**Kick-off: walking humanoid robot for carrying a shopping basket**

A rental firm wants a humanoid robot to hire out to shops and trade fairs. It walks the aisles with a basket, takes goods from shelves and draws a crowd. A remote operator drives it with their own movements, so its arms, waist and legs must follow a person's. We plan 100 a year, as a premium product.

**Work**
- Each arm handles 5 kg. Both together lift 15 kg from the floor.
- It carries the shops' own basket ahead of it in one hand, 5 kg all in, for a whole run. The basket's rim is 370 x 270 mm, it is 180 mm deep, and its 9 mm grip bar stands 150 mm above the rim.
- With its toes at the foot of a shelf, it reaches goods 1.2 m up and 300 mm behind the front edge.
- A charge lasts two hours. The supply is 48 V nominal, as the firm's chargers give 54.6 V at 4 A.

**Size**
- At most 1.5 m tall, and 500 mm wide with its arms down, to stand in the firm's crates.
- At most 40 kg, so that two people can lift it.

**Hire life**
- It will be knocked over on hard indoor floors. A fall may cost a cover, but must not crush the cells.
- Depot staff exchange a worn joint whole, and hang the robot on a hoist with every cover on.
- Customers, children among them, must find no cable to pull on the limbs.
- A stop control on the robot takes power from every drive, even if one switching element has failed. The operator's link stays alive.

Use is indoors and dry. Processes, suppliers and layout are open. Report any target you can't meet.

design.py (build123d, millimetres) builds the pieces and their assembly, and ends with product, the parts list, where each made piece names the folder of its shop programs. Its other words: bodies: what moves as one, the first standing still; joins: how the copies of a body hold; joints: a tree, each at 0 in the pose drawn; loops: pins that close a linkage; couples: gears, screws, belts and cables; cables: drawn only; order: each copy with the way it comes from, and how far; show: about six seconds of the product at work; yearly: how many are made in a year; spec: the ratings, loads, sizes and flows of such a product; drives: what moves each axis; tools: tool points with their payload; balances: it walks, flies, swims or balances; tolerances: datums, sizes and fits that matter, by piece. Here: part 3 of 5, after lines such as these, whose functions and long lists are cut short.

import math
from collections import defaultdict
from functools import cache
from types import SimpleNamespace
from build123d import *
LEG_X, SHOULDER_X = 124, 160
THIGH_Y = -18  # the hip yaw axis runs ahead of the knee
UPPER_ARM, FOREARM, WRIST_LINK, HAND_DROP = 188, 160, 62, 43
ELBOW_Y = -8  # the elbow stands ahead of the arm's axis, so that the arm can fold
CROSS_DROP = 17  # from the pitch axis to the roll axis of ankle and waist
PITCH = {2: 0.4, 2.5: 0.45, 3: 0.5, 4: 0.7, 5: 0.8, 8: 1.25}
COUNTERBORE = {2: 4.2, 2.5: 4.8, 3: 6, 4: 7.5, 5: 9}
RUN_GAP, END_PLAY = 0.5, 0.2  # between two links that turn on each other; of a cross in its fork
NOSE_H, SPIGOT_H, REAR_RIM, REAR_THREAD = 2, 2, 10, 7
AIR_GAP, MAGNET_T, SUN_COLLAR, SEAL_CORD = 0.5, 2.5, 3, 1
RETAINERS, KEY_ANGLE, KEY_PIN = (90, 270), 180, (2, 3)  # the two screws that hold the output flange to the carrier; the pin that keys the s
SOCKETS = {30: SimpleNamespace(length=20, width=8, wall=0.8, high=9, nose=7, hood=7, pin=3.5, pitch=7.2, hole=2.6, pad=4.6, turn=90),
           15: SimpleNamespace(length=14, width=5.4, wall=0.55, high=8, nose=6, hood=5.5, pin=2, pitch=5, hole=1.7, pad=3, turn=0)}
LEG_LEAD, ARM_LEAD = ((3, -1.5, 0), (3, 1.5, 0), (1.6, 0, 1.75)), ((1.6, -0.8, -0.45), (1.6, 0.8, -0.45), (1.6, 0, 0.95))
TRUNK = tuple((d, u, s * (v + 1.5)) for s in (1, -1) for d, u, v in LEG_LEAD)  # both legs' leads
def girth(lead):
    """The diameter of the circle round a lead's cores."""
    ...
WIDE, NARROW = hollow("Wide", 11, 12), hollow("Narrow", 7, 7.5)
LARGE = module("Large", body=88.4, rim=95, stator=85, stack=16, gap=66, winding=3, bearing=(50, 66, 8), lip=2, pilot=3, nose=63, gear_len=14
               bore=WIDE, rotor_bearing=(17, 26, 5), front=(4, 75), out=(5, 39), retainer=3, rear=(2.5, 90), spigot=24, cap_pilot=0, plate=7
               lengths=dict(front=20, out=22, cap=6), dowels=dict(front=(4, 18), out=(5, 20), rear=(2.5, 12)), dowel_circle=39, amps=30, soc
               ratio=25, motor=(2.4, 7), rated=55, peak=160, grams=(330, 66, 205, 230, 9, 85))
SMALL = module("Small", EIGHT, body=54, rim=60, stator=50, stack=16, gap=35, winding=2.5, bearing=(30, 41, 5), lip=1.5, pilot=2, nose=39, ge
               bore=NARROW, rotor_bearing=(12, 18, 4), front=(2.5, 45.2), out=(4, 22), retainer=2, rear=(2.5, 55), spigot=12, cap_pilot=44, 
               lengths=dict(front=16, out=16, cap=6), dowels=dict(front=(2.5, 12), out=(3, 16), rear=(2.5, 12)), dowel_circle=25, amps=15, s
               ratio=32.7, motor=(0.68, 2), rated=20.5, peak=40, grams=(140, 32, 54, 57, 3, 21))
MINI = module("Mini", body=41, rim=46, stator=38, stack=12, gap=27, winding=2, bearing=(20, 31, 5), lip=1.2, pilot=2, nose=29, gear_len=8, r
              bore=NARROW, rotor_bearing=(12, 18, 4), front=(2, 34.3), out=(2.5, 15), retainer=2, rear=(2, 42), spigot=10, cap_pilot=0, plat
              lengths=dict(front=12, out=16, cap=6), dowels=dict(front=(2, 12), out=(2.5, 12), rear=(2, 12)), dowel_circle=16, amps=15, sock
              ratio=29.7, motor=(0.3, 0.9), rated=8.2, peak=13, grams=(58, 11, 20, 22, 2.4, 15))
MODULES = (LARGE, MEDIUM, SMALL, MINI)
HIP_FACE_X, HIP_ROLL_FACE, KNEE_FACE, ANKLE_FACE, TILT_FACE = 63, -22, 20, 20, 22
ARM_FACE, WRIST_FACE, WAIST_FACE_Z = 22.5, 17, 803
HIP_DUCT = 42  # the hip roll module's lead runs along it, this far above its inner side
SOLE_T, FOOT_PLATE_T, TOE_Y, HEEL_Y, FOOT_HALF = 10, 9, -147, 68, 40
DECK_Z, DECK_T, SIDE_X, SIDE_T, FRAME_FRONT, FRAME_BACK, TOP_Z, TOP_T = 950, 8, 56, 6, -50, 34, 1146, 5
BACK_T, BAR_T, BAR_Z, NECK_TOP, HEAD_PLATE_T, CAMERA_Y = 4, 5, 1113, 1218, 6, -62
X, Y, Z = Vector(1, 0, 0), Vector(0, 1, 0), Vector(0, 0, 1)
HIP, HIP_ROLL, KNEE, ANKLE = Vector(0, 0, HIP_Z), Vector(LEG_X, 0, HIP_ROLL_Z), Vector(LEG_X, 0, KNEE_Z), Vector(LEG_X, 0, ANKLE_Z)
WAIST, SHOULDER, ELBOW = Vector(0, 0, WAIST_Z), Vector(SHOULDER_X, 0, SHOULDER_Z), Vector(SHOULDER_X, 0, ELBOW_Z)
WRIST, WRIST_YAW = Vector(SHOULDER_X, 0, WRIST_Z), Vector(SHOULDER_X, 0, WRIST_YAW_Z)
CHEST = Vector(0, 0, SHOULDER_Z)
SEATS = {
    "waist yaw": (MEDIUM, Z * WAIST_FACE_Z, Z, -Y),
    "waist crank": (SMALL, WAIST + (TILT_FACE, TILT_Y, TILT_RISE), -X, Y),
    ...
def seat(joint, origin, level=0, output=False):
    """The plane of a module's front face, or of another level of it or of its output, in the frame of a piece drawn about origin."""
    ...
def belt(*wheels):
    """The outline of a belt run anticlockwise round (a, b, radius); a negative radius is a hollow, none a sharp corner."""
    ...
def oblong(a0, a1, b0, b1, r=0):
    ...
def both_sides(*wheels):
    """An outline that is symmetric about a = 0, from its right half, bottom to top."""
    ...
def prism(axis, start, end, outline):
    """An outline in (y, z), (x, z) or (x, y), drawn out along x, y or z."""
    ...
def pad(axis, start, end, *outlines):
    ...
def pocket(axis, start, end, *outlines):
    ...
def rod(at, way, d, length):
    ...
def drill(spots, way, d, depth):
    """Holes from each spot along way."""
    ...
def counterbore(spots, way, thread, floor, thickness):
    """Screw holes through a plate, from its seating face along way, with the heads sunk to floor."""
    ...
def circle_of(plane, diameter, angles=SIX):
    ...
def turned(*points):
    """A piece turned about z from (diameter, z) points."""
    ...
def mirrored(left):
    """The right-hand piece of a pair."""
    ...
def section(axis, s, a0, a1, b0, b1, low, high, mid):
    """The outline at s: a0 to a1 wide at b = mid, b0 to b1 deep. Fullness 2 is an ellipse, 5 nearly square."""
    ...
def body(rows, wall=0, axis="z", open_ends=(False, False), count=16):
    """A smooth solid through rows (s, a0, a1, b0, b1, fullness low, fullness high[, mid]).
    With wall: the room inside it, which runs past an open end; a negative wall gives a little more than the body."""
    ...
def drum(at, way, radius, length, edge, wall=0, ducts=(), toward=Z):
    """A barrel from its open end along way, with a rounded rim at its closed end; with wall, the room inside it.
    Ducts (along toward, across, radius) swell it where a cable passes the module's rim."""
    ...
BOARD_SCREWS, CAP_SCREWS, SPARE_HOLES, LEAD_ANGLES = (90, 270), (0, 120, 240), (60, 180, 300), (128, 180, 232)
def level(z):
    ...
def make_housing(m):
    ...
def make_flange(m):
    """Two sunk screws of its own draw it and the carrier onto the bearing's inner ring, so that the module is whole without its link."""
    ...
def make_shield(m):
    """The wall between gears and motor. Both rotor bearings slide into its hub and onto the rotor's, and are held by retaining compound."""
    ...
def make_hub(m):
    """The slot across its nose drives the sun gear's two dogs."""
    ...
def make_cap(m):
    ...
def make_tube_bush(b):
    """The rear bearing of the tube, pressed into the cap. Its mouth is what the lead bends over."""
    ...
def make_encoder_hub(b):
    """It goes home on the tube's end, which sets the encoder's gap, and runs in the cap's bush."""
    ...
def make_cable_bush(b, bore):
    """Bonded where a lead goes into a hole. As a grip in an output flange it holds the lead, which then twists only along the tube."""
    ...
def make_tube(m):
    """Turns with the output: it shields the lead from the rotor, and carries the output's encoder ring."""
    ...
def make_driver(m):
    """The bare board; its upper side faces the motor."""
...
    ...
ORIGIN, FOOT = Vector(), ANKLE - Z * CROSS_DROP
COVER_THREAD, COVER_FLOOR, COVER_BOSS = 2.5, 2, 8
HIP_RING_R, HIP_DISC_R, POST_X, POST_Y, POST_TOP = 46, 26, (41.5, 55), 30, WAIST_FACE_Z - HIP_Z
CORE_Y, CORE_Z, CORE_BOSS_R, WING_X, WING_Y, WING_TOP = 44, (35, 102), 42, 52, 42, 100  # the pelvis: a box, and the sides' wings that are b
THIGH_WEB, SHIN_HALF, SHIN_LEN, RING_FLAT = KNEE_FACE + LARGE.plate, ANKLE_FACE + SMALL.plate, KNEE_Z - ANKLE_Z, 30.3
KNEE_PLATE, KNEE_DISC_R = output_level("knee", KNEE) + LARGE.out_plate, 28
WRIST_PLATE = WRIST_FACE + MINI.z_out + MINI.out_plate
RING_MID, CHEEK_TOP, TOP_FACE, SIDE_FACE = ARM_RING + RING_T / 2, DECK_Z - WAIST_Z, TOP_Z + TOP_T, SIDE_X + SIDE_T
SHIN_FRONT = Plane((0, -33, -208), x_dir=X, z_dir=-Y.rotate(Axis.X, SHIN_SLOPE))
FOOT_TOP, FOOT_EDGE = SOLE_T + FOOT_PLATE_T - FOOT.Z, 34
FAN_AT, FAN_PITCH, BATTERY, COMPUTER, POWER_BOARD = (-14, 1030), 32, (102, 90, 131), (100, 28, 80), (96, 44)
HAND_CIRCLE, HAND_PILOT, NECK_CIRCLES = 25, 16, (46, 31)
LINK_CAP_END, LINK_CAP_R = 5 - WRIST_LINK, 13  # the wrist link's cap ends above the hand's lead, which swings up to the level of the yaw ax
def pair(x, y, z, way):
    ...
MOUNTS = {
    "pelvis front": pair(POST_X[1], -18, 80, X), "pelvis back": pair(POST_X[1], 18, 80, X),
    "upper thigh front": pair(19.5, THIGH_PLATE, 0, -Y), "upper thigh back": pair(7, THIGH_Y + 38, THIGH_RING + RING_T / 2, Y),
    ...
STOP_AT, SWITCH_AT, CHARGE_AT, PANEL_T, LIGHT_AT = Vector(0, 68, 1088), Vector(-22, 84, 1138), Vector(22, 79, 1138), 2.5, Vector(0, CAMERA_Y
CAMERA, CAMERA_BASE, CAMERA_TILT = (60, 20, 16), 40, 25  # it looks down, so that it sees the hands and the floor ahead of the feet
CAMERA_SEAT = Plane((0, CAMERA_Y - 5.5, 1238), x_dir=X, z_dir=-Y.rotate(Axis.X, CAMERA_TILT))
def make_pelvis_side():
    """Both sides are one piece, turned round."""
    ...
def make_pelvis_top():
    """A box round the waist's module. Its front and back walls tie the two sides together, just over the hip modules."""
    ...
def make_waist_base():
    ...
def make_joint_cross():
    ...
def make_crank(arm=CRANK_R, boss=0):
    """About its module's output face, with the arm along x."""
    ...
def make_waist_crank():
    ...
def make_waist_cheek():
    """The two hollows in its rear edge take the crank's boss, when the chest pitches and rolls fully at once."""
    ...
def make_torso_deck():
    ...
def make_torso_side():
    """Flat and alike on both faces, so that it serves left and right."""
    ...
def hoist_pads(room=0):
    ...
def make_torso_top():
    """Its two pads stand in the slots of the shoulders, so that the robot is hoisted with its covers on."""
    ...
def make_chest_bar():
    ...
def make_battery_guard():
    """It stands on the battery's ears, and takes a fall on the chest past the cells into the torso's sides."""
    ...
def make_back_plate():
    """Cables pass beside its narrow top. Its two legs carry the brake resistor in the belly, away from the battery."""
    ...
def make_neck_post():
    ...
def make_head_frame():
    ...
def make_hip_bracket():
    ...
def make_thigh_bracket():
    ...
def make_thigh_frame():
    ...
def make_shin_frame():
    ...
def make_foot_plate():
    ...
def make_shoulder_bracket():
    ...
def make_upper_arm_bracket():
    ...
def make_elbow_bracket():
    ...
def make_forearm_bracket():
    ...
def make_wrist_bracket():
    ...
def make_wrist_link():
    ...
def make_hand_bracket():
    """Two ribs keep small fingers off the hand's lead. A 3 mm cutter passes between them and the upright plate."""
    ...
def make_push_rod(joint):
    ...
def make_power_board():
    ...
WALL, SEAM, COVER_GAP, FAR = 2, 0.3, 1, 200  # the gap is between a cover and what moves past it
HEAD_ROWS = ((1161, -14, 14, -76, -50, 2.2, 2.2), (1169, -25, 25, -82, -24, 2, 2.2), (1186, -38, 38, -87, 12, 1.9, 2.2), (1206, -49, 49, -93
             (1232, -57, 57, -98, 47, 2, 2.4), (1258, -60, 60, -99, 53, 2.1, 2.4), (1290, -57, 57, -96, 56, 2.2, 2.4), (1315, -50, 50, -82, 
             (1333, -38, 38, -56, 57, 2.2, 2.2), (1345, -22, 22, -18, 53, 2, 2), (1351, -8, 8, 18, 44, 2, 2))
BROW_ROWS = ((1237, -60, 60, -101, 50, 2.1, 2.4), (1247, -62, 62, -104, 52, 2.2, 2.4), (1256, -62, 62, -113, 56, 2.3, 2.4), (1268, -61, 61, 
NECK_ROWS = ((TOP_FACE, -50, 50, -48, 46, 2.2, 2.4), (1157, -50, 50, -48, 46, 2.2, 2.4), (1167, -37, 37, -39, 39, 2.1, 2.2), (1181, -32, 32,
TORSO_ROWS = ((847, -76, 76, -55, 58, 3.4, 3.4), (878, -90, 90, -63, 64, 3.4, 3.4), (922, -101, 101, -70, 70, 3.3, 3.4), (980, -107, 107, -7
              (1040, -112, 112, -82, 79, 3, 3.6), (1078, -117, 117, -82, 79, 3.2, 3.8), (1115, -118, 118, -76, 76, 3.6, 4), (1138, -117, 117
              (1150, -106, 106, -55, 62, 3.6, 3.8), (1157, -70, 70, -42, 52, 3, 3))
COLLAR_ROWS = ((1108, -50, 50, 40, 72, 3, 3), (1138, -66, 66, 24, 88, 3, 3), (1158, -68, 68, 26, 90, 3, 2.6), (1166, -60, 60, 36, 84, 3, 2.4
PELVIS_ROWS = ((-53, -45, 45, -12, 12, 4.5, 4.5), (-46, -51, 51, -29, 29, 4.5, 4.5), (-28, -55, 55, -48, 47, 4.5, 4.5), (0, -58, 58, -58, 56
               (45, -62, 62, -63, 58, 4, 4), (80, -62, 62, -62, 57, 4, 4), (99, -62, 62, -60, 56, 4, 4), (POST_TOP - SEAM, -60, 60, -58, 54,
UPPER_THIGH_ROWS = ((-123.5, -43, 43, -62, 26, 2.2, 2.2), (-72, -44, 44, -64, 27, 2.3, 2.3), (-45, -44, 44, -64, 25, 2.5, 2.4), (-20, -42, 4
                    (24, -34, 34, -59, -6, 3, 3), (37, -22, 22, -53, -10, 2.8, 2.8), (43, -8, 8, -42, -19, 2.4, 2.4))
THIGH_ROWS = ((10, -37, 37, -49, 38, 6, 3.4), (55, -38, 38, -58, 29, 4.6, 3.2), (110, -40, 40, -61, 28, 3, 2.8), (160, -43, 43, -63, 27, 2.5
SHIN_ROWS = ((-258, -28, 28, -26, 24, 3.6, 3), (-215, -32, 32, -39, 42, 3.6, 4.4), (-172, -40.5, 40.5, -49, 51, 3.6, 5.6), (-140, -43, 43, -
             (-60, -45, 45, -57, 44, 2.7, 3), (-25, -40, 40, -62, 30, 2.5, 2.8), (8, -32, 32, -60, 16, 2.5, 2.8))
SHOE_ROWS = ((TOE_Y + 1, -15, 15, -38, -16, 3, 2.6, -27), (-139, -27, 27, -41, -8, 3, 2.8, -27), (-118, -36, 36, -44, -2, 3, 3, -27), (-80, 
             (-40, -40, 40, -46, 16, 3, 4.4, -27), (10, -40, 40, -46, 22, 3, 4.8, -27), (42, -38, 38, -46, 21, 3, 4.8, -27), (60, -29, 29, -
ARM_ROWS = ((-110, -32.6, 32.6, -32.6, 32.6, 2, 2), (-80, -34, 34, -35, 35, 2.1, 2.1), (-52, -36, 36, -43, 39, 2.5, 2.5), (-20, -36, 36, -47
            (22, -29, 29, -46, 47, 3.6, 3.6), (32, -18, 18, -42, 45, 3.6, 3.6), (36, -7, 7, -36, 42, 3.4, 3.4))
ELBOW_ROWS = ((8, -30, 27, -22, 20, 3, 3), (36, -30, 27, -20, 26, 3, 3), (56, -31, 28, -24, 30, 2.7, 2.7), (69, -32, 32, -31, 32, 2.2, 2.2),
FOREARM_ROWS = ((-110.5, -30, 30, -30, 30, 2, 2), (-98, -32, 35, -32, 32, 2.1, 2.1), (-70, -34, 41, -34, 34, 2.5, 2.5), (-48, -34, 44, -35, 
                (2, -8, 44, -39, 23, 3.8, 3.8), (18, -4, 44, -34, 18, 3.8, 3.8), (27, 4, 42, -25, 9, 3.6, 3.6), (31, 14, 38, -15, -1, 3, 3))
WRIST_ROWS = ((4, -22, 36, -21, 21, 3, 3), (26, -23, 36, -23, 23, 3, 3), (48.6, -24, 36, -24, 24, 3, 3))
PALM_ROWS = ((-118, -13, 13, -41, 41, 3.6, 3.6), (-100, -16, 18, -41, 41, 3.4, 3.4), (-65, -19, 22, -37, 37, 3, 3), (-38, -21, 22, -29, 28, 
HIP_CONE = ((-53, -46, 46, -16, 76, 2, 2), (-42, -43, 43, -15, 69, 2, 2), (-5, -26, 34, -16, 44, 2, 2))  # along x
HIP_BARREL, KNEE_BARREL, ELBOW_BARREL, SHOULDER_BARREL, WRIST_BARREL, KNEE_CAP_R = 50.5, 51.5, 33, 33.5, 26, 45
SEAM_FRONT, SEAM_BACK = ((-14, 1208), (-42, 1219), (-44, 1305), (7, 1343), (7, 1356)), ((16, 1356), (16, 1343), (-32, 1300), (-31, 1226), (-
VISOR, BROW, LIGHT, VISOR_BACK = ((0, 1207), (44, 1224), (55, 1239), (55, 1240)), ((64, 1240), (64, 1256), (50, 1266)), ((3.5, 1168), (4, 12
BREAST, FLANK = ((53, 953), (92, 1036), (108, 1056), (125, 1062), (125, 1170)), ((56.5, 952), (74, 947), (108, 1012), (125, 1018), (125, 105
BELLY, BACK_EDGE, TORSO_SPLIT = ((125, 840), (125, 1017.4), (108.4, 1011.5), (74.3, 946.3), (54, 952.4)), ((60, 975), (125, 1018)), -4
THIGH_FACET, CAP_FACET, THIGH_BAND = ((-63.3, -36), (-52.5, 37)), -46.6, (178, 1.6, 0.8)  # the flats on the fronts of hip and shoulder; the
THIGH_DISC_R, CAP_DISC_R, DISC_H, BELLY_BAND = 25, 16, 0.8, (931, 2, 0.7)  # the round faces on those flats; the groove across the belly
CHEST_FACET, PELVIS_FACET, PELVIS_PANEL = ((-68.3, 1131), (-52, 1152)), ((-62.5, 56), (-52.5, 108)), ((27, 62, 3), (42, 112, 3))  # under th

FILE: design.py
PANE_SEAT, PANE_T, PANE = Plane((0, -89, 1232), x_dir=X, z_dir=-Y.rotate(Axis.X, 12)), 2, ((0, -21, 1), (32.5, -8.3, 1), (32.5, 5.5, 1))  # the camera's flat window
TORSO_FLARE, LIP_W, LIP_T, LIP_GAP, SHOULDER_OPENING = 0.14, 5, 1.6, 0.3, 82  # of the torso's posts; the lips behind its seams
SHIN_WINDOW = ((-21, -190, 2), (-10, -190, 2), (-10, -170, 2), (-29, -170, 2))  # (y, z), on the shin's outer side
KNEE_PAD, CAP_EDGE = ((9, -68, 5), (17, -14, 5)), (-57, -0.42)  # the shoulder cap's lower edge: height on the axis, slope
KNEE_HOLLOW, KNEE_HOLLOW_X = ((25, 68, 10.5), (45, 58, 10.5), (45, 100, 10.5), (27, 79, 10.5)), 3  # (y, z): with the knee folded, the upper ankle crank lies in this hollow of the thigh
ARMPIT, ARMPIT_X = ((0, -54, 19), (25, -40), (25, -30)), -32.5  # (y, z): here sleeve and caps clear the chest when the arm swings inward, and the sleeve's bosses end
# Where an opening or a seam would run out to a feather edge, these outlines cut its tip back to a land of about 1 mm
PELVIS_LAND, CAP_LAND = ((45.5, -60), (70, -60), (70, 2), (54, 2), (45.5, -18)), ((-23, -34, 3.5), (-28, -12), (-40, -12), (-40, -38))  # (x, z); the others are (y, z)
BELLY_LAND, FLANK_LAND = ((-62, 977), (-13, 965, -45), (0, 1010), (0, 1020), (-62, 1020)), (-9, 966, 47)
SHIN_LAND, VISOR_LAND = ((-40, -259), (-14, -259), (-36, -208)), ((-66, 1224), (-66, 1220), (-51, 1220), (-51, 1236.5), (-60, 1230.5))
TEMPLE_LAND, CHIN_LAND = ((-69, 1224), (-66.5, 1224), (-60, 1231), (-52, 1236), (-52, 1240), (-69, 1240)), ((26.5, -35.5), (23.5, -28))  # the chin's is (x, y)
FLANK_TOP_LAND, BREAST_LAND = ((-56, 1038.5), (-47, 1045.5), (-36, 1052), (-33, 1054.5), (-56, 1054.5)), ((-33, 1044), (-33, 1057), (-38.5, 1057), (-47, 1051.5), (-53.5, 1044))
CALF_LANDS, YAW_LAND = ((-35, 35, -96, -60, 14), (-27, 27, -215, -196.5, 8)), (17, 30, -76.5, -33.5)  # (x, z)
ELBOW_BACK_LAND = ((12, 20.5), (15.5, 20.5), (17.5, 30), (12, 30))
ELBOW_LANDS, PANE_ROOF = ((-22, -12, 20, 40), (12, 20, 20.5, 30)), (33, -84, 1237)  # beside the elbow's bracket; the roof behind the pane is open: half width, from y, from z


# ================================================================ covers: printed, sanded and painted
def lay(*solids):
    add(list(solids), clean=False)


def cut(*solids):
    add(list(solids), mode=Mode.SUBTRACT, clean=False)


def keep(solid):
    add(solid, mode=Mode.INTERSECT, clean=False)


def zone(x0=-FAR, x1=FAR, y0=-FAR, y1=FAR, z0=-2 * FAR, z1=8 * FAR):
    return Solid.make_box(x1 - x0, y1 - y0, z1 - z0, Plane((x0, y0, z0)))


def half(front, split):
    return zone(y1=split - SEAM) if front else zone(y0=split + SEAM)


def bosses(mounts, within, thread=COVER_THREAD, reach=70, flare=0):
    """A boss from each screw's seat on the frame out into the wall, with the screw's head sunk in it. A long one flares toward its root. Holes are ISO 273 coarse."""
    for at, way in mounts:
        post = Solid.make_cone(COVER_BOSS / 2, COVER_BOSS / 2 + flare * reach, reach, Plane(at, z_dir=way)) if flare else rod(at, way, COVER_BOSS, reach)
        lay(*(post & within).solids())
    cut(*(rod(at, way, thread + 0.6, 2 * COVER_FLOOR) for at, way in mounts))
    cut(*(rod(at + way * COVER_FLOOR, way, COUNTERBORE[thread] + 0.6, reach) for at, way in mounts))


def spare_holes(joint, origin):
    """A barrel's cover takes the three holes of its module's cap that the cap's own screws leave."""
    m, _, way, _ = SEATS[joint]
    return [(at, -way) for at in circle_of(seat(joint, origin, -m.length), m.rear[1], SPARE_HOLES)]

@cache
def head_shell():
    return body(HEAD_ROWS, count=20) - body(HEAD_ROWS, WALL, count=20)


def face_window(outline):
    """The brow's ends are rounded over the temples."""
    return prism("y", -FAR, VISOR_BACK, both_sides(*outline)) & prism("x", -FAR, FAR, belt((-FAR, 1150), (VISOR_BACK, 1150), (VISOR_BACK - 14, 1252.5, 14), (-FAR, 1266.5)))


def make_face_shell():
    with BuildPart() as shell:
        lay(head_shell())
        keep(prism("x", -FAR, FAR, belt((-FAR, 1152), (6, 1152), (6, 1208), *SEAM_FRONT, (-FAR, 1356))))
        cut(prism("z", 1152, 1209, belt((0, -3, 34.5), (34.5, 40), (-34.5, 40))), face_window(LIGHT))  # neck, light
        cut(rod((0, -3, 1152), Z, 82, 22))
        cut(face_window(VISOR))
        cut(prism("x", -FAR, FAR, belt(*TEMPLE_LAND)), prism("z", 1173, 1176, both_sides(*CHIN_LAND)))
        cut(face_window(BROW))
        cut(*(prism("z", 1310, 1342, oblong(x - 1, x + 1, -58, -26, 0.9)) for x in (-31, 31)))  # vents in the crown
        lay(zone(y0=CAMERA_Y - 6, y1=CAMERA_Y, z0=1257.5, z1=1276) & body(HEAD_ROWS, WALL + 0.6, count=20))  # bar behind the brow
        lay(zone(y0=CAMERA_Y - 7, y1=CAMERA_Y - 0.5, z0=1268, z1=1275) & body(HEAD_ROWS, WALL / 2, count=20))
        cut(*(rod(at, way, 4, 8) for at, way in MOUNTS["face"]))  # M3 inserts
    return shell.part


def make_helmet_seam():
    with BuildPart() as strip:
        lay(head_shell())
        keep(prism("x", -FAR, FAR, belt(*reversed(SEAM_FRONT + SEAM_BACK))))
    return strip.part


def make_helmet():
    with BuildPart() as helmet:
        lay(head_shell())
        keep(prism("x", -FAR, FAR, belt(*((y + SEAM, z) for y, z in SEAM_BACK), (FAR, SEAM_BACK[-1][1]), (FAR, 1356))))
        bosses(MOUNTS["helmet"], body(HEAD_ROWS, WALL / 2, count=20))
    return helmet.part


def make_light_strip():
    with BuildPart() as strip:
        lay(head_shell())
        keep(face_window(LIGHT))
    return strip.part


def pane_outline(grow=0):
    return both_sides(*((a, b, r + grow) for a, b, r in PANE))


def make_visor_pane():
    """Flat and of optical sheet, so that it bends neither lens's rays"""
    with BuildPart() as pane:
        pad("z", 0, PANE_T, pane_outline())
    return pane.part


def make_visor_frame():
    """The dark V under the brow. The pane is bonded on a ledge in it."""
    on_seat = lambda start, end, grow: prism("z", start, end, pane_outline(grow)).moved(PANE_SEAT.location)
    (wide, high, deep), (roof_half, roof_y, roof_z) = CAMERA, PANE_ROOF
    with BuildPart() as surround:
        lay(head_shell(), on_seat(-11, PANE_T, 2.2))
        lay(*(on_seat(0, 15, 2.2) & body(HEAD_ROWS, WALL / 2, count=20)).solids())
        keep(face_window(VISOR))
        cut(on_seat(0, 30, 0.2), on_seat(-12, 0, -0.9))
        cut(prism("x", -FAR, FAR, belt(*VISOR_LAND)), zone(-roof_half, roof_half, y0=roof_y, z0=roof_z))
        cut(prism("z", 0, deep + 1, oblong(-wide / 2 - 1, wide / 2 + 1, -high / 2 - 1, high / 2 + 1, 9)).moved(CAMERA_SEAT.location))
    return surround.part


def make_brow():
    with BuildPart() as brow:
        lay(body(BROW_ROWS, count=8))
        keep(face_window(BROW))
        cut(body(HEAD_ROWS, WALL, count=20))
    return brow.part


def make_neck_sleeve():
    with BuildPart() as sleeve:
        lay(body(NECK_ROWS, count=12))
        cut(body(NECK_ROWS, WALL, open_ends=(True, True), count=12))
        bosses(MOUNTS["neck"], body(NECK_ROWS, WALL / 2, open_ends=(True, True), count=12))
    return sleeve.part


def torso(wall=0):
    return body(TORSO_ROWS, wall, count=22)


def torso_openings():
    """Neck, waist, shoulders and hoist pads."""
    _, x0, x1, y0, y1, *fullness = NECK_ROWS[0]
    neck = Solid.extrude(Face(section("z", 1134, x0 - 1, x1 + 1, y0 - 1, y1 + 1, *fullness, (y0 + y1) / 2)), Z * 40)
    return [neck, prism("z", 840, 853, oblong(-52, 52, -40, 54, 12)), *(rod(CHEST + X * 95 * s, X * s, SHOULDER_OPENING, 40) for s in (1, -1)),
            *(prism("z", TOP_Z, 1170, outline) for outline in hoist_pads(COVER_GAP))]


@cache
def torso_shell():
    return (torso() - torso(WALL)).cut(*torso_openings())


def lip(root, reach):
    """A strip that grows from a shell's wall within root, and lies behind its neighbour's edge within reach."""
    inside = torso(WALL + LIP_GAP + LIP_T)
    lay(*((torso(WALL / 2) & root) - inside).solids())
    lay(*((torso(WALL + LIP_GAP) & reach) - inside).solids())


def side_lip(**limits):
    """On a rear shell, along the seam at the torso's side."""
    edge = TORSO_SPLIT + SEAM
    lip(zone(y0=edge + 0.5, y1=edge + LIP_W, **limits), zone(y0=edge - LIP_W, y1=edge + LIP_W - 1, **limits))


def make_breastplate():
    """Two screws go into the chest bar. Two feet reach under the deck, where the belly hides their screws"""
    edge, under_neck = BREAST[0][1], lambda inward: facet(CHEST_FACET, inward) & zone(x0=-60, x1=60)
    with BuildPart() as plate:
        lay(torso() - under_neck(0))
        cut(torso(WALL) - under_neck(WALL * 1.25))
        cut(*torso_openings())
        keep(prism("y", -FAR, TORSO_SPLIT - SEAM, both_sides(*BREAST)))
        cut(prism("x", -FAR, FAR, belt(*BREAST_LAND)))
        lip(zone(-50, 50, y1=0, z0=edge + 0.5, z1=edge + LIP_W), zone(-50, 50, y1=0, z0=edge - LIP_W, z1=edge + LIP_W - 1))
        cut(*(rod(at, way, 19, 60) & zone(z1=edge - 0.1) for at, way in MOUNTS["belly front"]))
        for (x, y, z), _ in MOUNTS["breastplate feet"]:
            foot = belt((y + 5, z - 5), (y + 5, z), (FRAME_FRONT - SEAM, z), (FRAME_FRONT - SEAM, z + 7.6), (-80, z + 7.6), (-80, edge + 0.7), (-66, edge + 0.7), (-60, z - 5))
            lay(prism("x", x - 6, x + 6, foot) & torso(WALL * 0.7))
        counterbore([at for at, _ in MOUNTS["breastplate feet"]], -Z, 3, COVER_FLOOR, 5)
        bosses(MOUNTS["breastplate"], torso(WALL / 2), flare=TORSO_FLARE)
    return plate.part


def make_flank():
    with BuildPart() as flank:
        lay(torso_shell())
        keep(prism("y", -FAR, TORSO_SPLIT - SEAM, belt(*FLANK)))
        cut(prism("x", 0, FAR, belt(FLANK_LAND)), prism("x", 0, FAR, belt(*FLANK_TOP_LAND)))
        cut(*(prism("x", 90, FAR, belt((-35, z - 3, 1.8), (-11, z + 2, 2.6))) for z in (1024, 1035, 1046)))  # gills
        duct = prism("x", SIDE_FACE + 10.6, FAR, belt((*FAN_AT, 19.5)) - belt((*FAN_AT, 17.5)))  # from the gills to the fan
        lay(duct & torso(WALL + 0.6))
        lay(prism("x", 95, FAR, (belt((*FAN_AT, 19.3)) - belt((*FAN_AT, 17.7))) & oblong(-40, TORSO_SPLIT - 1, 1015, 1050)) & torso(WALL / 2))
        bosses(MOUNTS["flank"], torso(WALL / 2))
    return flank.part


def belly_sides(front):
    """Low on each side a belly cover takes one of the spare holes in a waist module's cap"""
    at, way = spare_holes("waist crank", ORIGIN)[1 if front else 0]
    return pair(*at, way)


def make_belly(front):
    with BuildPart() as belly:
        lay(torso_shell())
        keep(prism("y", -FAR, TORSO_SPLIT - SEAM, both_sides(*BELLY)) if front else prism("y", TORSO_SPLIT + SEAM, FAR, both_sides((125, 840), *((x, z - 2 * SEAM) for x, z in reversed(BACK_EDGE)))))
        if front:
            z, width, depth = BELLY_BAND
            cut(zone(-60, 60, y1=0, z0=z - width / 2, z1=z + width / 2) - torso(depth))
            cut(prism("x", -FAR, FAR, belt(*BELLY_LAND)))
        else:
            side_lip(z0=856, z1=996)
            cut(*(prism("y", 50, FAR, oblong(-45, 45, z - 2, z + 2, 1.9)) for z in range(890, 931, 10)))  # the brake resistor's vents
        bosses(MOUNTS["belly front" if front else "belly back"] + belly_sides(front), torso(WALL / 2) if front else torso(WALL / 2) & zone(y0=TORSO_SPLIT + SEAM), flare=TORSO_FLARE)
    return belly.part


def make_back():
    with BuildPart() as back:
        lay(torso(), body(COLLAR_ROWS, count=10))
        cut(torso(WALL))
        cut(body(COLLAR_ROWS, WALL, count=10))
        keep(prism("y", TORSO_SPLIT + SEAM, FAR, both_sides(*BACK_EDGE, (125, 1175))))
        side_lip(z0=1053)
        lower = lambda below, above: prism("y", 8, FAR, both_sides(*((x, z + below) for x, z in BACK_EDGE), *((x, z + above) for x, z in reversed(BACK_EDGE))))
        lip(lower(0.5, LIP_W), lower(-LIP_W, LIP_W - 1))
        cut(*torso_openings())
        cut(*(prism("y", 60, FAR, oblong(-42, 42, z - 2, z + 2, 1.9)) for z in range(1000, 1051, 10)))  # the computer's outlet
        for at, well, within in ((STOP_AT, 36, torso(WALL / 2)), (SWITCH_AT, 22, body(COLLAR_ROWS, WALL / 2, count=10)), (CHARGE_AT, 27, body(COLLAR_ROWS, WALL / 2, count=10))):
            lay(rod(at - Y * PANEL_T, Y, well + 2 * WALL, 30) & within)  # wells for stop button, switch and charge socket
            cut(rod(at, Y, well, 30))
            cut(rod(at, -Y, 16.4, PANEL_T))
        bosses(MOUNTS["back"], torso(WALL / 2), flare=TORSO_FLARE)
    return back.part


def make_pelvis_cover(front):
    flat = lambda inward: facet(PELVIS_FACET, inward) & prism("y", -FAR, 0, both_sides(*((x, z, r + inward) for x, z, r in PELVIS_PANEL)))
    with BuildPart() as cover:
        lay(body(PELVIS_ROWS) - flat(0))
        cut(body(PELVIS_ROWS, WALL) - flat(WALL))
        cut(rod(Z * (POST_TOP - 6), Z, 2 * (CORE_BOSS_R + SEAM), 7), *(prism("x", 40 * s, FAR * s, belt((0, -4, 47), (0, 12, 45))) for s in (1, -1)))
        cut(land := prism("y", -FAR, FAR, belt(*PELVIS_LAND)), land.mirror(Plane.YZ))
        keep(half(front, 1))
        bosses(MOUNTS["pelvis front" if front else "pelvis back"], body(PELVIS_ROWS, WALL / 2))
    return cover.part


def make_hip_cover():
    start, back = HIP_ROLL_FACE + SEAM, 50
    barrel = lambda wall: drum(Y * start, Y, HIP_BARREL, back - start, 9, wall, [(41, 0, 18)], -X.rotate(Axis.Y, HIP_DUCT))
    with BuildPart() as cover:
        lay(barrel(0), body(HIP_CONE, axis="x", count=6))
        cut(barrel(WALL))
        cut(body(HIP_CONE, WALL, "x", (True, True), 6))
        keep(zone(y0=start + 0.1))
        bosses(spare_holes("hip roll", HIP_ROLL), barrel(WALL / 2))
    return cover.part


def facet(line, inward=0):
    """What a flat takes off a cover's front, from the (y, z) of its two ends."""
    (y0, z0), (y1, z1) = line
    run = (y1 - y0) / (z1 - z0) * 10
    return prism("x", -FAR, FAR, belt((y0 - run + inward, z0 - 10), (y1 + run + inward, z1 + 10), (-FAR, z1 + 10), (-FAR, z0 - 10)))


def make_upper_thigh_cover(front):
    with BuildPart() as cover:
        lay(body(UPPER_THIGH_ROWS) - facet(THIGH_FACET))
        lay(prism("y", -FAR, 0, belt((0, 0, THIGH_DISC_R))) & facet(THIGH_FACET, 1.5) - facet(THIGH_FACET, -DISC_H))
        cut(body(UPPER_THIGH_ROWS, WALL, open_ends=(True, False)) - facet(THIGH_FACET, WALL))
        cut(prism("y", HIP_ROLL_FACE - LARGE.plate - COVER_GAP, FAR, both_sides((0, 0, HIP_BARREL + 1.5), (60, -30), (60, 60))))
        keep(half(front, THIGH_Y - 2))
        bosses(MOUNTS["upper thigh front" if front else "upper thigh back"], body(UPPER_THIGH_ROWS, WALL / 2) - facet(THIGH_FACET, WALL / 2))
    return cover.part


def make_thigh_cover(front):
    mouth = THIGH_WEB + RUN_GAP - COVER_GAP
    barrel = lambda wall: drum(X * mouth, -X, KNEE_BARREL, mouth + 52, 9, wall, [(37, 0, 22)])
    lean = lambda z: 3 - z / 10  # the seam follows the thigh
    dented = lambda solid, wall: solid if front else solid - prism("x", KNEE_HOLLOW_X - wall, FAR, belt(*((y, z, r + wall) for y, z, r in KNEE_HOLLOW)))
    with BuildPart() as cover:
        lay(dented(body(THIGH_ROWS, count=10), 0), barrel(0))
        cut(dented(body(THIGH_ROWS, WALL, open_ends=(True, True), count=10), WALL))
        cut(barrel(WALL))
        cut(prism("x", mouth - 0.2, FAR, belt((0, 0, KNEE_CAP_R + 1.5), (80, -50), (80, 75), (18, 75))))  # the shin swings here
        z, width, depth = THIGH_BAND
        cut(zone(z0=z - width / 2, z1=z + width / 2) - body(THIGH_ROWS, depth, open_ends=(True, True), count=10))
        s = -1 if front else 1
        keep(prism("x", -FAR, FAR, belt((lean(-60) + s * SEAM, -60), (s * FAR, -60), (s * FAR, 200), (lean(200) + s * SEAM, 200))))
        bosses(MOUNTS["thigh front" if front else "thigh back"], body(THIGH_ROWS, WALL / 2, count=10))
    return cover.part


def make_knee_cap():
    start = THIGH_WEB + COVER_GAP
    dish = lambda wall: drum(X * start, X, KNEE_CAP_R, 22.5, 10, wall)
    with BuildPart() as cap:
        lay(dish(0))
        cut(dish(WALL), zone(x1=KNEE_PLATE + 6, y0=-35, y1=19, z1=-20))
        cut(prism("x", start + 21.8, FAR, belt((0, 0, 30)) - belt((0, 0, 28.5))))
        bosses(MOUNTS["knee cap"], dish(WALL / 2))
    return cap.part


def make_shin_cover(front):
    with BuildPart() as cover:
        lay(body(SHIN_ROWS))
        cut(body(SHIN_ROWS, WALL, open_ends=(True, True)))
        cut(rod(X * (THIGH_WEB + RUN_GAP), -X, 2 * KNEE_BARREL + 3, FAR), rod(ORIGIN, X, 2 * KNEE_CAP_R + 1, FAR))
        if front:
            cut(prism("y", -FAR, 0, oblong(-25.6, 25.6, -300, -184, 6)), prism("y", -FAR, -40, both_sides(*KNEE_PAD)), zone(x0=THIGH_WEB, z0=-10))
            cut(prism("x", 0, FAR, belt(*SHIN_WINDOW)), prism("x", -FAR, FAR, belt(*SHIN_LAND)))
        else:  # room for the thigh when the knee folds, and for the rods
            cut(prism("x", -FAR, FAR, belt((-6, -38), (60, -104), (60, 0), (-6, 0))), prism("x", -FAR, FAR, belt((12, -270), (60, -270), (60, -186), (12, -222))))
            cut(*(prism("y", 30, FAR, oblong(*land)) for land in CALF_LANDS))
            lay(*(body(SHIN_ROWS, WALL / 2) & prism("z", -246, -196, oblong(*sorted((s * 25.6, s * 40)), -2, 9)) for s in (1, -1)))  # ribs in the two tongues
        keep(half(front, -4))
        bosses(MOUNTS["shin front" if front else "shin back"], body(SHIN_ROWS, WALL / 2))
    return cover.part


def make_knee_pad():
    with BuildPart() as knee_pad:
        lay(body(SHIN_ROWS, -2.5))
        keep(prism("y", -FAR, -40, both_sides(*KNEE_PAD)))
        cut(body(SHIN_ROWS, WALL, open_ends=(True, True)))
    return knee_pad.part


def make_ankle_panel():
    with BuildPart() as panel:
        pad("z", 0, 5, both_sides((14, -10, 5), (17, 12, 5)))
        counterbore([SHIN_FRONT.to_local_coords(at) for at, _ in MOUNTS["ankle panel"]], Z, COVER_THREAD, COVER_FLOOR, 5)
    return panel.part


def make_shoe(front):
    with BuildPart() as shoe:
        lay(body(SHOE_ROWS, axis="y"))
        cut(body(SHOE_ROWS, WALL, "y"))
        cut(*(prism("z", -8, 60, oblong(x - 1.5, x + 1.5, -78, -40, 1.4)) for x in (-27, 27))) if front else cut(prism("z", -10, 60, oblong(-33, 33, -70, 54, 16)))
        keep(half(front, -48) & zone(z0=FOOT_TOP - FOOT_PLATE_T))
        bosses(MOUNTS["shoe toe" if front else "shoe heel"], body(SHOE_ROWS, WALL / 2, "y"))
    return shoe.part


def sole_outline():
    return both_sides((0, TOE_Y + 33, 34), (FOOT_HALF - 24, -96, 25), (FOOT_HALF - 24, 26, 25), (0, HEEL_Y - 32, 33))


def make_sole():
    with BuildPart() as sole:
        pad("z", 0, SOLE_T, sole_outline())
    return sole.part


def make_shoulder_cover():
    start = SEAM - ARM_FACE
    barrel = lambda wall: drum(Y * start, Y, SHOULDER_BARREL, 38.5 - start, 5, wall)
    collar = lambda wall: prism("x", -39.8 - wall, -8, oblong(-40, 38 - wall, wall - 26, 26 - wall, 12 - wall))
    with BuildPart() as cover:
        lay(barrel(0), collar(0))
        cut(barrel(WALL), collar(WALL))
        keep(zone(y0=start + 0.1))
        bosses(spare_holes("shoulder roll", SHOULDER), barrel(WALL / 2))
    return cover.part


def cap_edge(above):
    height, slope = CAP_EDGE
    s = 1 if above else -1
    return prism("y", -FAR, FAR, belt(*((x, height + slope * x + s * SEAM) for x in (-60, 60)), (60, s * FAR), (-60, s * FAR)))


def armpit():
    return prism("x", -FAR, 0, both_sides(*ARMPIT))


def make_shoulder_cap(front):
    with BuildPart() as cap:
        lay(body(ARM_ROWS) - zone(y1=CAP_FACET), rod(Y * (CAP_FACET - DISC_H), Y, 2 * CAP_DISC_R, 2.5))
        cut(body(ARM_ROWS, WALL, open_ends=(True, False)) - zone(y1=CAP_FACET + WALL))
        cut(prism("x", 0, FAR, oblong(-28.5, 39.5, -28, 60, 11)), prism("x", -FAR, 0, oblong(-28.5, 39.5, -38, 60, 4)))  # the shoulder's barrel
        cut(prism("y", 30, FAR, belt(*CAP_LAND)), armpit())
        keep(cap_edge(True) & half(front, 2))
        bosses(MOUNTS["cap front" if front else "cap back"], body(ARM_ROWS, WALL / 2))
    return cap.part


def make_arm_sleeve():
    with BuildPart() as sleeve:
        lay(body(ARM_ROWS))
        cut(body(ARM_ROWS, WALL, open_ends=(True, False)))
        cut(armpit())
        keep(cap_edge(False))
        bosses(MOUNTS["sleeve"], body(ARM_ROWS, WALL / 2) & zone(x0=ARMPIT_X))
    return sleeve.part


def make_elbow_cover(front):
    outer = ARM_FACE + SMALL.plate
    barrel = lambda wall: drum((outer - 0.2, ELBOW_Y, 0), -X, ELBOW_BARREL, outer + 38.5, 4, wall, [(25, 0, 14)])
    with BuildPart() as cover:
        lay(body(ELBOW_ROWS, count=10), barrel(0))
        cut(body(ELBOW_ROWS, WALL, open_ends=(True, True), count=10))
        cut(barrel(WALL))
        cut(prism("x", ARM_FACE - 0.5, FAR, belt((ELBOW_Y, 0, 28), (12.5, 44), (12.5, 70), (-12.5, 70), (-12.5, 44))), zone(x0=14, x1=23, y0=-12.3, y1=0, z0=20, z1=47.5), zone(x0=14, x1=23, y0=0, y1=12.3, z0=15, z1=40))
        cut(*(prism("x", ARM_FACE - 0.5, FAR, oblong(*land)) for land in ELBOW_LANDS))
        cut(prism("x", ARM_FACE - 3, FAR, belt(*ELBOW_BACK_LAND)))
        keep(half(front, -5))
        bosses(MOUNTS["elbow front" if front else "elbow back"], body(ELBOW_ROWS, WALL / 2, count=10))
    return cover.part


def make_forearm_cover(outer):
    with BuildPart() as cover:
        lay(body(FOREARM_ROWS))
        cut(body(FOREARM_ROWS, WALL, open_ends=(True, False)))
        cut(prism("x", -FAR, ARM_FACE + SMALL.z_out + 0.3, belt((ELBOW_Y, 0, ELBOW_BARREL + 1.5), (50, -24), (50, 60), (-60, 60), (-60, -82), (-21, -33))))  # the elbow folds in here
        if outer:
            cut(*(prism("x", 30, FAR, belt((y - 4, -22, 1.4), (y, -84, 1.2))) for y in (-7, 7)))  # slots
        keep(zone(x0=8 + SEAM) if outer else zone(x1=8 - SEAM))
        bosses(MOUNTS["forearm outer" if outer else "forearm inner"], body(FOREARM_ROWS, WALL / 2))
    return cover.part


def make_wrist_cover():
    outer = WRIST_FACE + MINI.plate
    barrel = lambda wall: drum(X * (outer + 1), -X, WRIST_BARREL, outer + 36.5, 4, wall, [(19, 0, 13)])
    with BuildPart() as cover:
        lay(body(WRIST_ROWS, count=5), barrel(0))
        cut(body(WRIST_ROWS, WALL, open_ends=(True, True), count=5))
        cut(barrel(WALL))
        keep(zone(x1=outer + RUN_GAP - COVER_GAP))
        bosses(spare_holes("wrist pitch", WRIST), barrel(WALL / 2), 2)
    return cover.part


def make_yaw_cover():
    start = SEAM - WRIST_FACE
    barrel = lambda wall: drum((0, start, -WRIST_LINK), Y, WRIST_BARREL, 35.5 - start, 4, wall, [(24, -15, 8), (24, 15, 8)])
    with BuildPart() as cover:
        lay(barrel(0))
        cut(barrel(WALL), zone(x0=WRIST_PLATE - MINI.out_plate - 1.5, y1=15), zone(x0=13, y0=-6, y1=10, z0=-42))
        cut(prism("y", -FAR, 15, oblong(*YAW_LAND)))
        bosses(spare_holes("wrist yaw", WRIST), barrel(WALL / 2), 2)
    return cover.part


def tray(axis, face, way, wheels, mounts):
    """A shallow lid over a link's screw heads and cable."""
    lid = prism(axis, face, face + way * 9, belt(*wheels))
    lay(lid.fillet(3, lid.edges().group_by(Axis.X if axis == "x" else Axis.Y)[-1 if way > 0 else 0]))
    cut(prism(axis, face, face + way * 7, belt(*((a, b, r - WALL) for a, b, r in wheels))))
    bosses(MOUNTS[mounts], prism(axis, face, face + way * 8, belt(*((a, b, r - 1) for a, b, r in wheels))))


def make_wrist_link_cap():
    with BuildPart() as cap:
        tray("x", WRIST_PLATE, 1, ((-6, LINK_CAP_END + LINK_CAP_R, LINK_CAP_R), (0, 0, 17)), "wrist link cap")  # the hand's bracket swings past its lower end
    return cap.part


def make_hand_link_cap():
    with BuildPart() as cap:
        tray("y", -WRIST_PLATE, -1, ((-14, -31, 10), (14, -31, 10), (0, 2, 25)), "hand link cap")
    return cap.part


# ================================================================ the bought hand, and the basket
KNUCKLE_Z, FINGER_YS, FINGER_D, PHALANX, FINGER_BEND = -128, (-30, -10, 10, 30), 16.4, (38, 32), 55
THUMB_POST, THUMB_ROOT = Vector(-18, -32, -46), Vector(19, 0, -20)  # the root as seen from the post
BASKET_RIM, BASKET_FLOOR, BASKET_H, BAIL_H, BAIL_D, BAIL_SPREAD = (370, 270), (300, 200), 180, 150, 6, 50

def make_palm():
    """The left hand: its palm looks to -x and its thumb to -y."""
    with BuildPart() as palm:
        lay(body(PALM_ROWS, count=8))
        turned((0, -24), (43, -24), (43, 0), (HAND_PILOT, 0), (HAND_PILOT, SPIGOT_H), (0, SPIGOT_H))
        pad("y", -40.5, 40.5, belt((0, KNUCKLE_Z, 6), (8, -115), (-8, -115)))
        pocket("z", -140, -118.5, *(oblong(-12, 12, y - 8.1, y + 8.1) for y in FINGER_YS))
        cut(rod(THUMB_POST, -Z, 25, 32))
        lay(rod((0, -40.5, KNUCKLE_Z), Y, 4, 81), rod(THUMB_POST, Z, 20, 8), rod(THUMB_POST + Z, -Z, 5, 30), rod(THUMB_POST - Z * 28, -Z, 10, 2))
        drill(circle_of(Plane.XY, HAND_CIRCLE), -Z, 3, 6)
        drill([Z * SPIGOT_H], -Z, 8, 8)  # socket
    return palm.part


def make_finger():
    """It hangs from its knuckle and curls toward -x; its middle joint is drawn fixed."""
    middle, way = Z * -PHALANX[0], -Z.rotate(Axis.Y, FINGER_BEND)
    with BuildPart() as finger:
        add([rod(Y * -8, Y, 17, 16), rod(Z * -2, -Z, 15.6, 10), rod(Z * -10, -Z, FINGER_D, PHALANX[0] - 10), rod(middle, way, FINGER_D - 1.4, PHALANX[1] - 6)])
        with Locations(Plane(middle, z_dir=Y)):
            Sphere(FINGER_D / 2 + 0.8)
        with Locations(Plane(middle + way * (PHALANX[1] - 6), z_dir=way)):
            Sphere(FINGER_D / 2 - 0.4)
        drill([Y * -9], Y, 4.08, 18)
    return finger.part


def make_thumb_base():
    x, _, z = THUMB_ROOT
    with BuildPart() as base:
        add(rod(Z * -0.1, -Z, 14, 27.8))
        pad("y", -10.1, 10.1, belt((4, -27), (x, z, 6), (4, -4)))
        add(rod((0, 0, -0.1), -Z, 21, 6))
        cut(zone(x0=8, y0=-8.1, y1=8.1, z1=-9))
        add(rod((x, -10.1, z), Y, 4, 20.2))
        drill([ORIGIN], -Z, 5.08, 30)
    return base.part


def make_basket():
    """About the middle of its grip, which runs along y."""
    (w, d), (fw, fd), top, floor = BASKET_RIM, BASKET_FLOOR, -BAIL_H, -BAIL_H - BASKET_H
    tub = lambda inset: Solid.make_loft([oblong(inset - a / 2, a / 2 - inset, inset - b / 2, b / 2 - inset, 30 - inset).outer_wire().moved(Pos(Z=z)) for a, b, z in ((fw, fd, floor + inset), (w - 16, d - 16, top + inset / 10))], True)
    rows = [(top - 26 - 36 * k, top - 54 - 36 * k) for k in range(4)]
    with BuildPart() as basket:
        add(tub(0))
        pad("z", top - 16, top, oblong(-w / 2, w / 2, -d / 2, d / 2, 36))
        cut(tub(2.5))
        pocket("y", -FAR, FAR, *(oblong(x - 5, x + 5, b, a) for x in range(-117, 118, 18) for k, (a, b) in enumerate(rows) if abs(x) > 70 or k > 2))
        pocket("x", -FAR, FAR, *(oblong(y - 5, y + 5, b, a) for y in range(-63, 64, 18) for a, b in rows))
        add(rod(Y * -105, Y, BAIL_D + 3, 210))
        for x, s in ((x, s) for x in (-BAIL_SPREAD, BAIL_SPREAD) for s in (-1, 1)):
            start, end = Y * 99 * s, Vector(x, s * (d / 2 - 5), top - 8)
            add(rod(start, end - start, BAIL_D, (end - start).length))
    return basket.part


# ================================================================ pose
TRUNK_POSE = {"waist yaw": 3, "waist roll": 2, "waist pitch": 3}
LIMB_POSE = {"hip pitch": (19, 22), "hip roll": (-2, -3), "hip yaw": (0, 5), "knee": (60, 15), "ankle pitch": (12, -7), "ankle roll": (-2, 4),
             "shoulder pitch": (-8, 7), "shoulder roll": (8, 12), "shoulder yaw": (-12, -37), "elbow": (98, 107), "wrist roll": (0, 0), "wrist pitch": (-38, -59), "wrist yaw": (0, 2),
             "index finger": (40, 80), "middle finger": (40, 72), "ring finger": (40, 72), "little finger": (40, 72), "thumb swing": (10, 45), "thumb bend": (-12, -54)}
BASKET_TILT, GRIP_ALONG, GRIP_AHEAD = (2, -5, 12), 25, 25  # about x, y and z; where the grip lies on the index finger, and the finger under the grip
BASKET_WAY = [[24, -8, 4], [20, 0, -12], [-20, 8, -112], [0, -350, 0]]  # off the fingers

SIDES = {"left": 1, "right": -1}
FINGERS = ("index finger", "middle finger", "ring finger", "little finger")
HAND = WRIST_YAW - Z * HAND_DROP
THUMB_WAY = Plane(HAND + THUMB_POST, x_dir=-Y, z_dir=Z)
# joint: link it stands on, link it moves, a point of its axis, the axis, range, rad/s. The ankle's pitch counts with the toes going up.
TRUNK_AXES = {
    "waist yaw": ("pelvis", "waist", Z * WAIST_FACE_Z, Z, (-150, 150), 25),
    "waist roll": ("waist", "waist cross", WAIST - Z * CROSS_DROP, Y, (-30, 30), 18),
    "waist pitch": ("waist cross", "torso", WAIST, X, (-30, 30), 20),
}
LIMB_AXES = {
    "hip pitch": ("pelvis", "hip", SEATS["hip pitch"][1], -X, (-120, 120), 20),
    "hip roll": ("hip", "upper thigh", SEATS["hip roll"][1], -Y, (-25, 100), 20),
    "hip yaw": ("upper thigh", "thigh", SEATS["hip yaw"][1], Z, (-120, 120), 25),
    "knee": ("thigh", "shin", SEATS["knee"][1], X, (0, 135), 18),
    "ankle pitch": ("shin", "ankle cross", ANKLE, -X, (-25, 50), 22),
    "ankle roll": ("ankle cross", "foot", FOOT, -Y, (-25, 25), 25),
    "shoulder pitch": ("torso", "shoulder", SEATS["shoulder pitch"][1], -X, (-160, 160), 25),
    "shoulder roll": ("shoulder", "upper arm", SEATS["shoulder roll"][1], -Y, (-15, 130), 17),
    "shoulder yaw": ("upper arm", "elbow link", SEATS["shoulder yaw"][1], Z, (-150, 150), 17),
    "elbow": ("elbow link", "forearm", SEATS["elbow"][1], -X, (0, 135), 17),
    "wrist roll": ("forearm", "wrist", SEATS["wrist roll"][1], Z, (-110, 110), 17),
    "wrist pitch": ("wrist", "wrist link", SEATS["wrist pitch"][1], -X, (-90, 90), 11),
    "wrist yaw": ("wrist link", "hand", SEATS["wrist yaw"][1], -Y, (-90, 90), 11),
    **{name: ("hand", name + " link", HAND + (0, y, KNUCKLE_Z), Y, (0, 85), 4) for name, y in zip(FINGERS, FINGER_YS)},
    "thumb swing": ("hand", "thumb base", THUMB_WAY.origin, -Z, (0, 80), 3),
    "thumb bend": ("thumb base", "thumb", THUMB_WAY.from_local_coords(THUMB_ROOT), THUMB_WAY.y_dir, (-60, -10), 3),
}


def sided(side, name):
    return name if not side or name in ("pelvis", "torso", "waist") else f"{side} {name}"


def flip(side, v):
    v = Vector(v)
    return Vector(SIDES.get(side, 1) * v.X, v.Y, v.Z)


def flip_plane(side, plane):
    return Plane(flip(side, plane.origin), x_dir=flip(side, plane.x_dir), z_dir=flip(side, plane.z_dir))


def swing(at, axis, degrees):
    return Pos(at) * Location((0, 0, 0), tuple(axis), degrees) * Pos(-at)


def spot(link, at):
    return (POSE[link] * Pos(at)).position


def heading(link, way):
    return spot(link, way) - POSE[link].position


AXES = {name: (*row, TRUNK_POSE[name]) for name, row in TRUNK_AXES.items()}
for k, side in enumerate(SIDES):
    for name, (on, moves, at, axis, limits, speed) in LIMB_AXES.items():
        AXES[sided(side, name)] = (sided(side, on), sided(side, moves), flip(side, at), flip(side, axis) * SIDES[side], limits, speed, LIMB_POSE[name][k])
POSE = {"pelvis": Location()}
for on, moves, at, axis, _, _, angle in AXES.values():
    POSE[moves] = POSE[on] * swing(at, axis, angle)
SINK = min(spot(f"{side} foot", flip(side, (LEG_X + x, y, 0))).Z for side in SIDES for edge in sole_outline().edges() for x, y, _ in (edge @ (t / 20) for t in range(21)))
POSE = {link: Pos(Z=-SINK) * place for link, place in POSE.items()}

# ================================================================ the pieces
ALLOY, GREY, LIGHT_GREY, DARK_GREY, BLACK, ORANGE = "aluminium 7075-T6", "#8b929b", "#b1b7bf", "#4d535c", "#1c1d21", "#eda062"
PIECES, MAKERS = {}, {}


def made(name, maker, *args, material=ALLOY, finish="#26282c anodised"):
    PIECES[name] = {"folder": name.lower().replace(" ", "_"), "material": material, "finish": finish}
    MAKERS[name] = (maker, args)


def made_pair(name, maker, *args, **look):
    made("Left " + name, maker, *args, **look)
    made("Right " + name, make_right_hand, "Left " + name, **look)


def bought(name, sold_as, maker, *args, **data):
    PIECES[name] = {"bought": sold_as, **data}
    MAKERS[name] = (maker, args)


def painted(colour):
    return dict(material="PA12", finish=colour + " paint")


def threads(spots, way, d, depth):
    return [{"male": False, "d": d, "pitch": PITCH[d], "from": list(at), "to": list(at + way * depth)} for at in spots]


def panel_thread(to, male=True):
    return [{"male": male, "d": 16, "pitch": 1, "from": [0, 0, 0], "to": [0, 0, to]}]


@cache
def piece(name):
    maker, args = MAKERS[name]
    return maker(*args)


def make_right_hand(left):
    return mirrored(piece(left))


def screw(thread, length):
    name = f"Screw M{thread}x{length}, thread lock"
    bought(name, f"ISO4762 M{thread}x{length}", make_screw, thread, length, finish="blackened steel")
    return name


def dowel(d, length):
    name = f"Dowel {d}x{length}"
    bought(name, f"hardened dowel pin {d} m6 x {length}", make_dowel, d, length, material="hardened steel", finish="steel")
    return name


def bearing(name, sold_as, sizes, grams):
    for part, maker in (("outer", make_outer_ring), ("inner", make_inner_ring)):
        bought(f"{name} {part} ring", sold_as, maker, *sizes, material="bearing steel", finish="steel", grams=grams / 2)


NYLON, CONNECTOR = dict(material="PA66", finish="black plastic", grams=0.2), dict(material="PA66", finish="yellow plastic")
for m in MODULES:
    n, (stator_g, rotor_g, ring_g, carrier_g, sun_g, bearing_g) = m.name, m.grams
    made(f"{n} housing", make_housing, m)
    made(f"{n} output flange", make_flange, m)
    made(f"{n} bearing shield", make_shield, m, finish="aluminium")
    made(f"{n} rotor hub", make_hub, m, finish="aluminium")
    made(f"{n} rear cap", make_cap, m)
    made(f"{n} cable tube", make_tube, m, material="stainless steel 304", finish="stainless steel")
    made(f"{n} driver board", make_driver, m, material="FR4", finish="green")
    motor = f"frameless torque motor {m.stator} x {m.stack}, 48 V, {m.motor[0]} N m, peak {m.motor[1]} N m, with keyway, thermistor and tinned leads"
    bought(f"{n} motor stator", motor, make_stator, m, material="laminated silicon steel, copper", finish="copper", grams=stator_g)
    bought(f"{n} motor rotor", motor, make_rotor, m, material="steel ring with neodymium magnets", finish="nickel", grams=rotor_g)
    tapped = m.bearing[2] - m.pilot + 1.5
    gears = f"two-stage planetary reducer set {m.gear_d} mm, {m.ratio}:1, hollow, sun with two driving dogs, peak {m.peak} N m"
    bought(f"{n} ring gear", gears, make_ring_gear, m, material="steel", finish="blackened steel", grams=ring_g,
           threads=threads(circle_of(level(m.z_gear), m.front[1], m.front_angles), -Z, m.front[0], m.ring_thread))
    bought(f"{n} planet carrier", gears, make_carrier, m, material="steel", finish="steel", grams=carrier_g,
           threads=threads(circle_of(level(m.z_carrier), m.out[1]), -Z, m.out[0], tapped) + threads(circle_of(level(m.z_carrier), m.dowel_circle, RETAINERS), -Z, m.retainer, tapped))
    bought(f"{n} sun gear", gears, make_sun, m, material="steel", finish="steel", grams=sun_g)
    bearing(f"{n} output bearing", "crossed roller bearing {} x {} x {}, full complement, sealed".format(*m.bearing), m.bearing, bearing_g)
    bought(f"{n} cap seal", f"O-ring {m.stator - 2 * SEAL_CORD} x {SEAL_CORD} NBR", make_seal, m, material="rubber NBR", finish="black rubber", grams=0.3)
for b in (WIDE, NARROW):
    made(f"{b.name} encoder hub", make_encoder_hub, b)
    made(f"{b.name} tube bush", make_tube_bush, b, material="acetal (POM)", finish="black plastic")
    bought(f"{b.name} encoder head", f"read head of a dual inductive absolute encoder, {b.head} x {b.hole}, 17 bit, SPI, 3.3 V", make_encoder_head, b, material="FR4", finish="green", grams=b.head / 20)
    for name, (inside, outside) in (("rotor", b.rotor_ring), ("output", b.output_ring)):
        bought(f"{b.name} {name} encoder ring", f"inductive encoder target ring {outside} x {inside:.1f}", make_encoder_ring, inside, outside, material="FR4", finish="green", grams=outside / 50)
for amps, s in SOCKETS.items():
    size = f"2 + 2 contacts, {s.length} x {s.width}, {amps} A"
    bought(f"Socket {amps} A", f"keyed power and CAN board socket, {size}", make_socket, amps, grams=amps / 12, **CONNECTOR)
    bought(f"Plug {amps} A", f"keyed power and CAN plug with potted hood, {size}", make_plug, amps, grams=amps / 8, **CONNECTOR)
bought("Line socket", "keyed power and CAN line socket with potted hood and two ears, 2 + 2 contacts, 30 A", make_line_socket, LARGE.amps, grams=5, **CONNECTOR)
bought("Lead gland", "moulded board entry with two flying leads, each 2 x AWG 14 and a CAN pair, 30 A", make_gland, LARGE.amps, material="PA66", finish="black plastic", grams=6)
bought("Bus end plug", "keyed CAN plug with a 120 ohm terminator", make_plug, SMALL.amps, grams=1, **CONNECTOR)
ROTOR_BEARINGS = {(17, 26, 5): ("Rotor bearing 6803", 8), (12, 18, 4): ("Rotor bearing 6701", 3)}
for sizes, (name, grams) in ROTOR_BEARINGS.items():
    bearing(name, "sealed ball bearing {}-2RS, {} x {} x {}".format(name[-4:], *sizes), sizes, grams)
bought("Cable bush", "flanged nylon cable bush 8 x 7", make_cable_bush, NARROW, NARROW.cable, **NYLON)
GRIPS = {"Trunk grip": (WIDE, TRUNK), "Leg lead grip": (WIDE, LEG_LEAD), "Thin lead grip": (WIDE, ARM_LEAD), "Arm lead grip": (NARROW, ARM_LEAD)}
for name, (b, cores) in GRIPS.items():
    bought(name, f"slit rubber strain relief grommet for a {b.bush} mm hole, {girth(cores)} mm bore", make_cable_bush, b, girth(cores), material="rubber NBR", finish="black rubber", grams=0.3)

for name, maker in {"Pelvis side": make_pelvis_side, "Pelvis top": make_pelvis_top, "Waist base": make_waist_base, "Joint cross": make_joint_cross, "Crank": make_crank, "Waist crank": make_waist_crank,
                    "Torso deck": make_torso_deck,
                    "Torso top": make_torso_top, "Neck post": make_neck_post, "Head frame": make_head_frame, "Thigh bracket": make_thigh_bracket, "Foot plate": make_foot_plate,
                    "Chest bar": make_chest_bar, "Battery guard": make_battery_guard, "Back plate": make_back_plate}.items():
    made(name, maker)
for name, maker in {"waist cheek": make_waist_cheek, "hip bracket": make_hip_bracket, "shin frame": make_shin_frame, "shoulder bracket": make_shoulder_bracket,
                    "upper arm bracket": make_upper_arm_bracket, "elbow bracket": make_elbow_bracket, "forearm bracket": make_forearm_bracket}.items():
    made_pair(name, maker)
made("Torso side", make_torso_side)
made("Wrist bracket", make_wrist_bracket)
made_pair("thigh frame", make_thigh_frame, finish="anodised aluminium")
made_pair("wrist link", make_wrist_link, finish="anodised aluminium")
made("Hand bracket", make_hand_bracket, finish="anodised aluminium")
ROD_NAMES = {"waist crank": "Waist push rod", "upper ankle crank": "Long ankle push rod", "lower ankle crank": "Short ankle push rod"}
for joint, name in ROD_NAMES.items():
    made(name, make_push_rod, joint)
made("Power board", make_power_board, material="FR4", finish="green")
made("Sole", make_sole, material="rubber NR", finish="black rubber")

made("Face shell", make_face_shell, **painted(ORANGE))
made("Helmet", make_helmet, **painted(ORANGE))
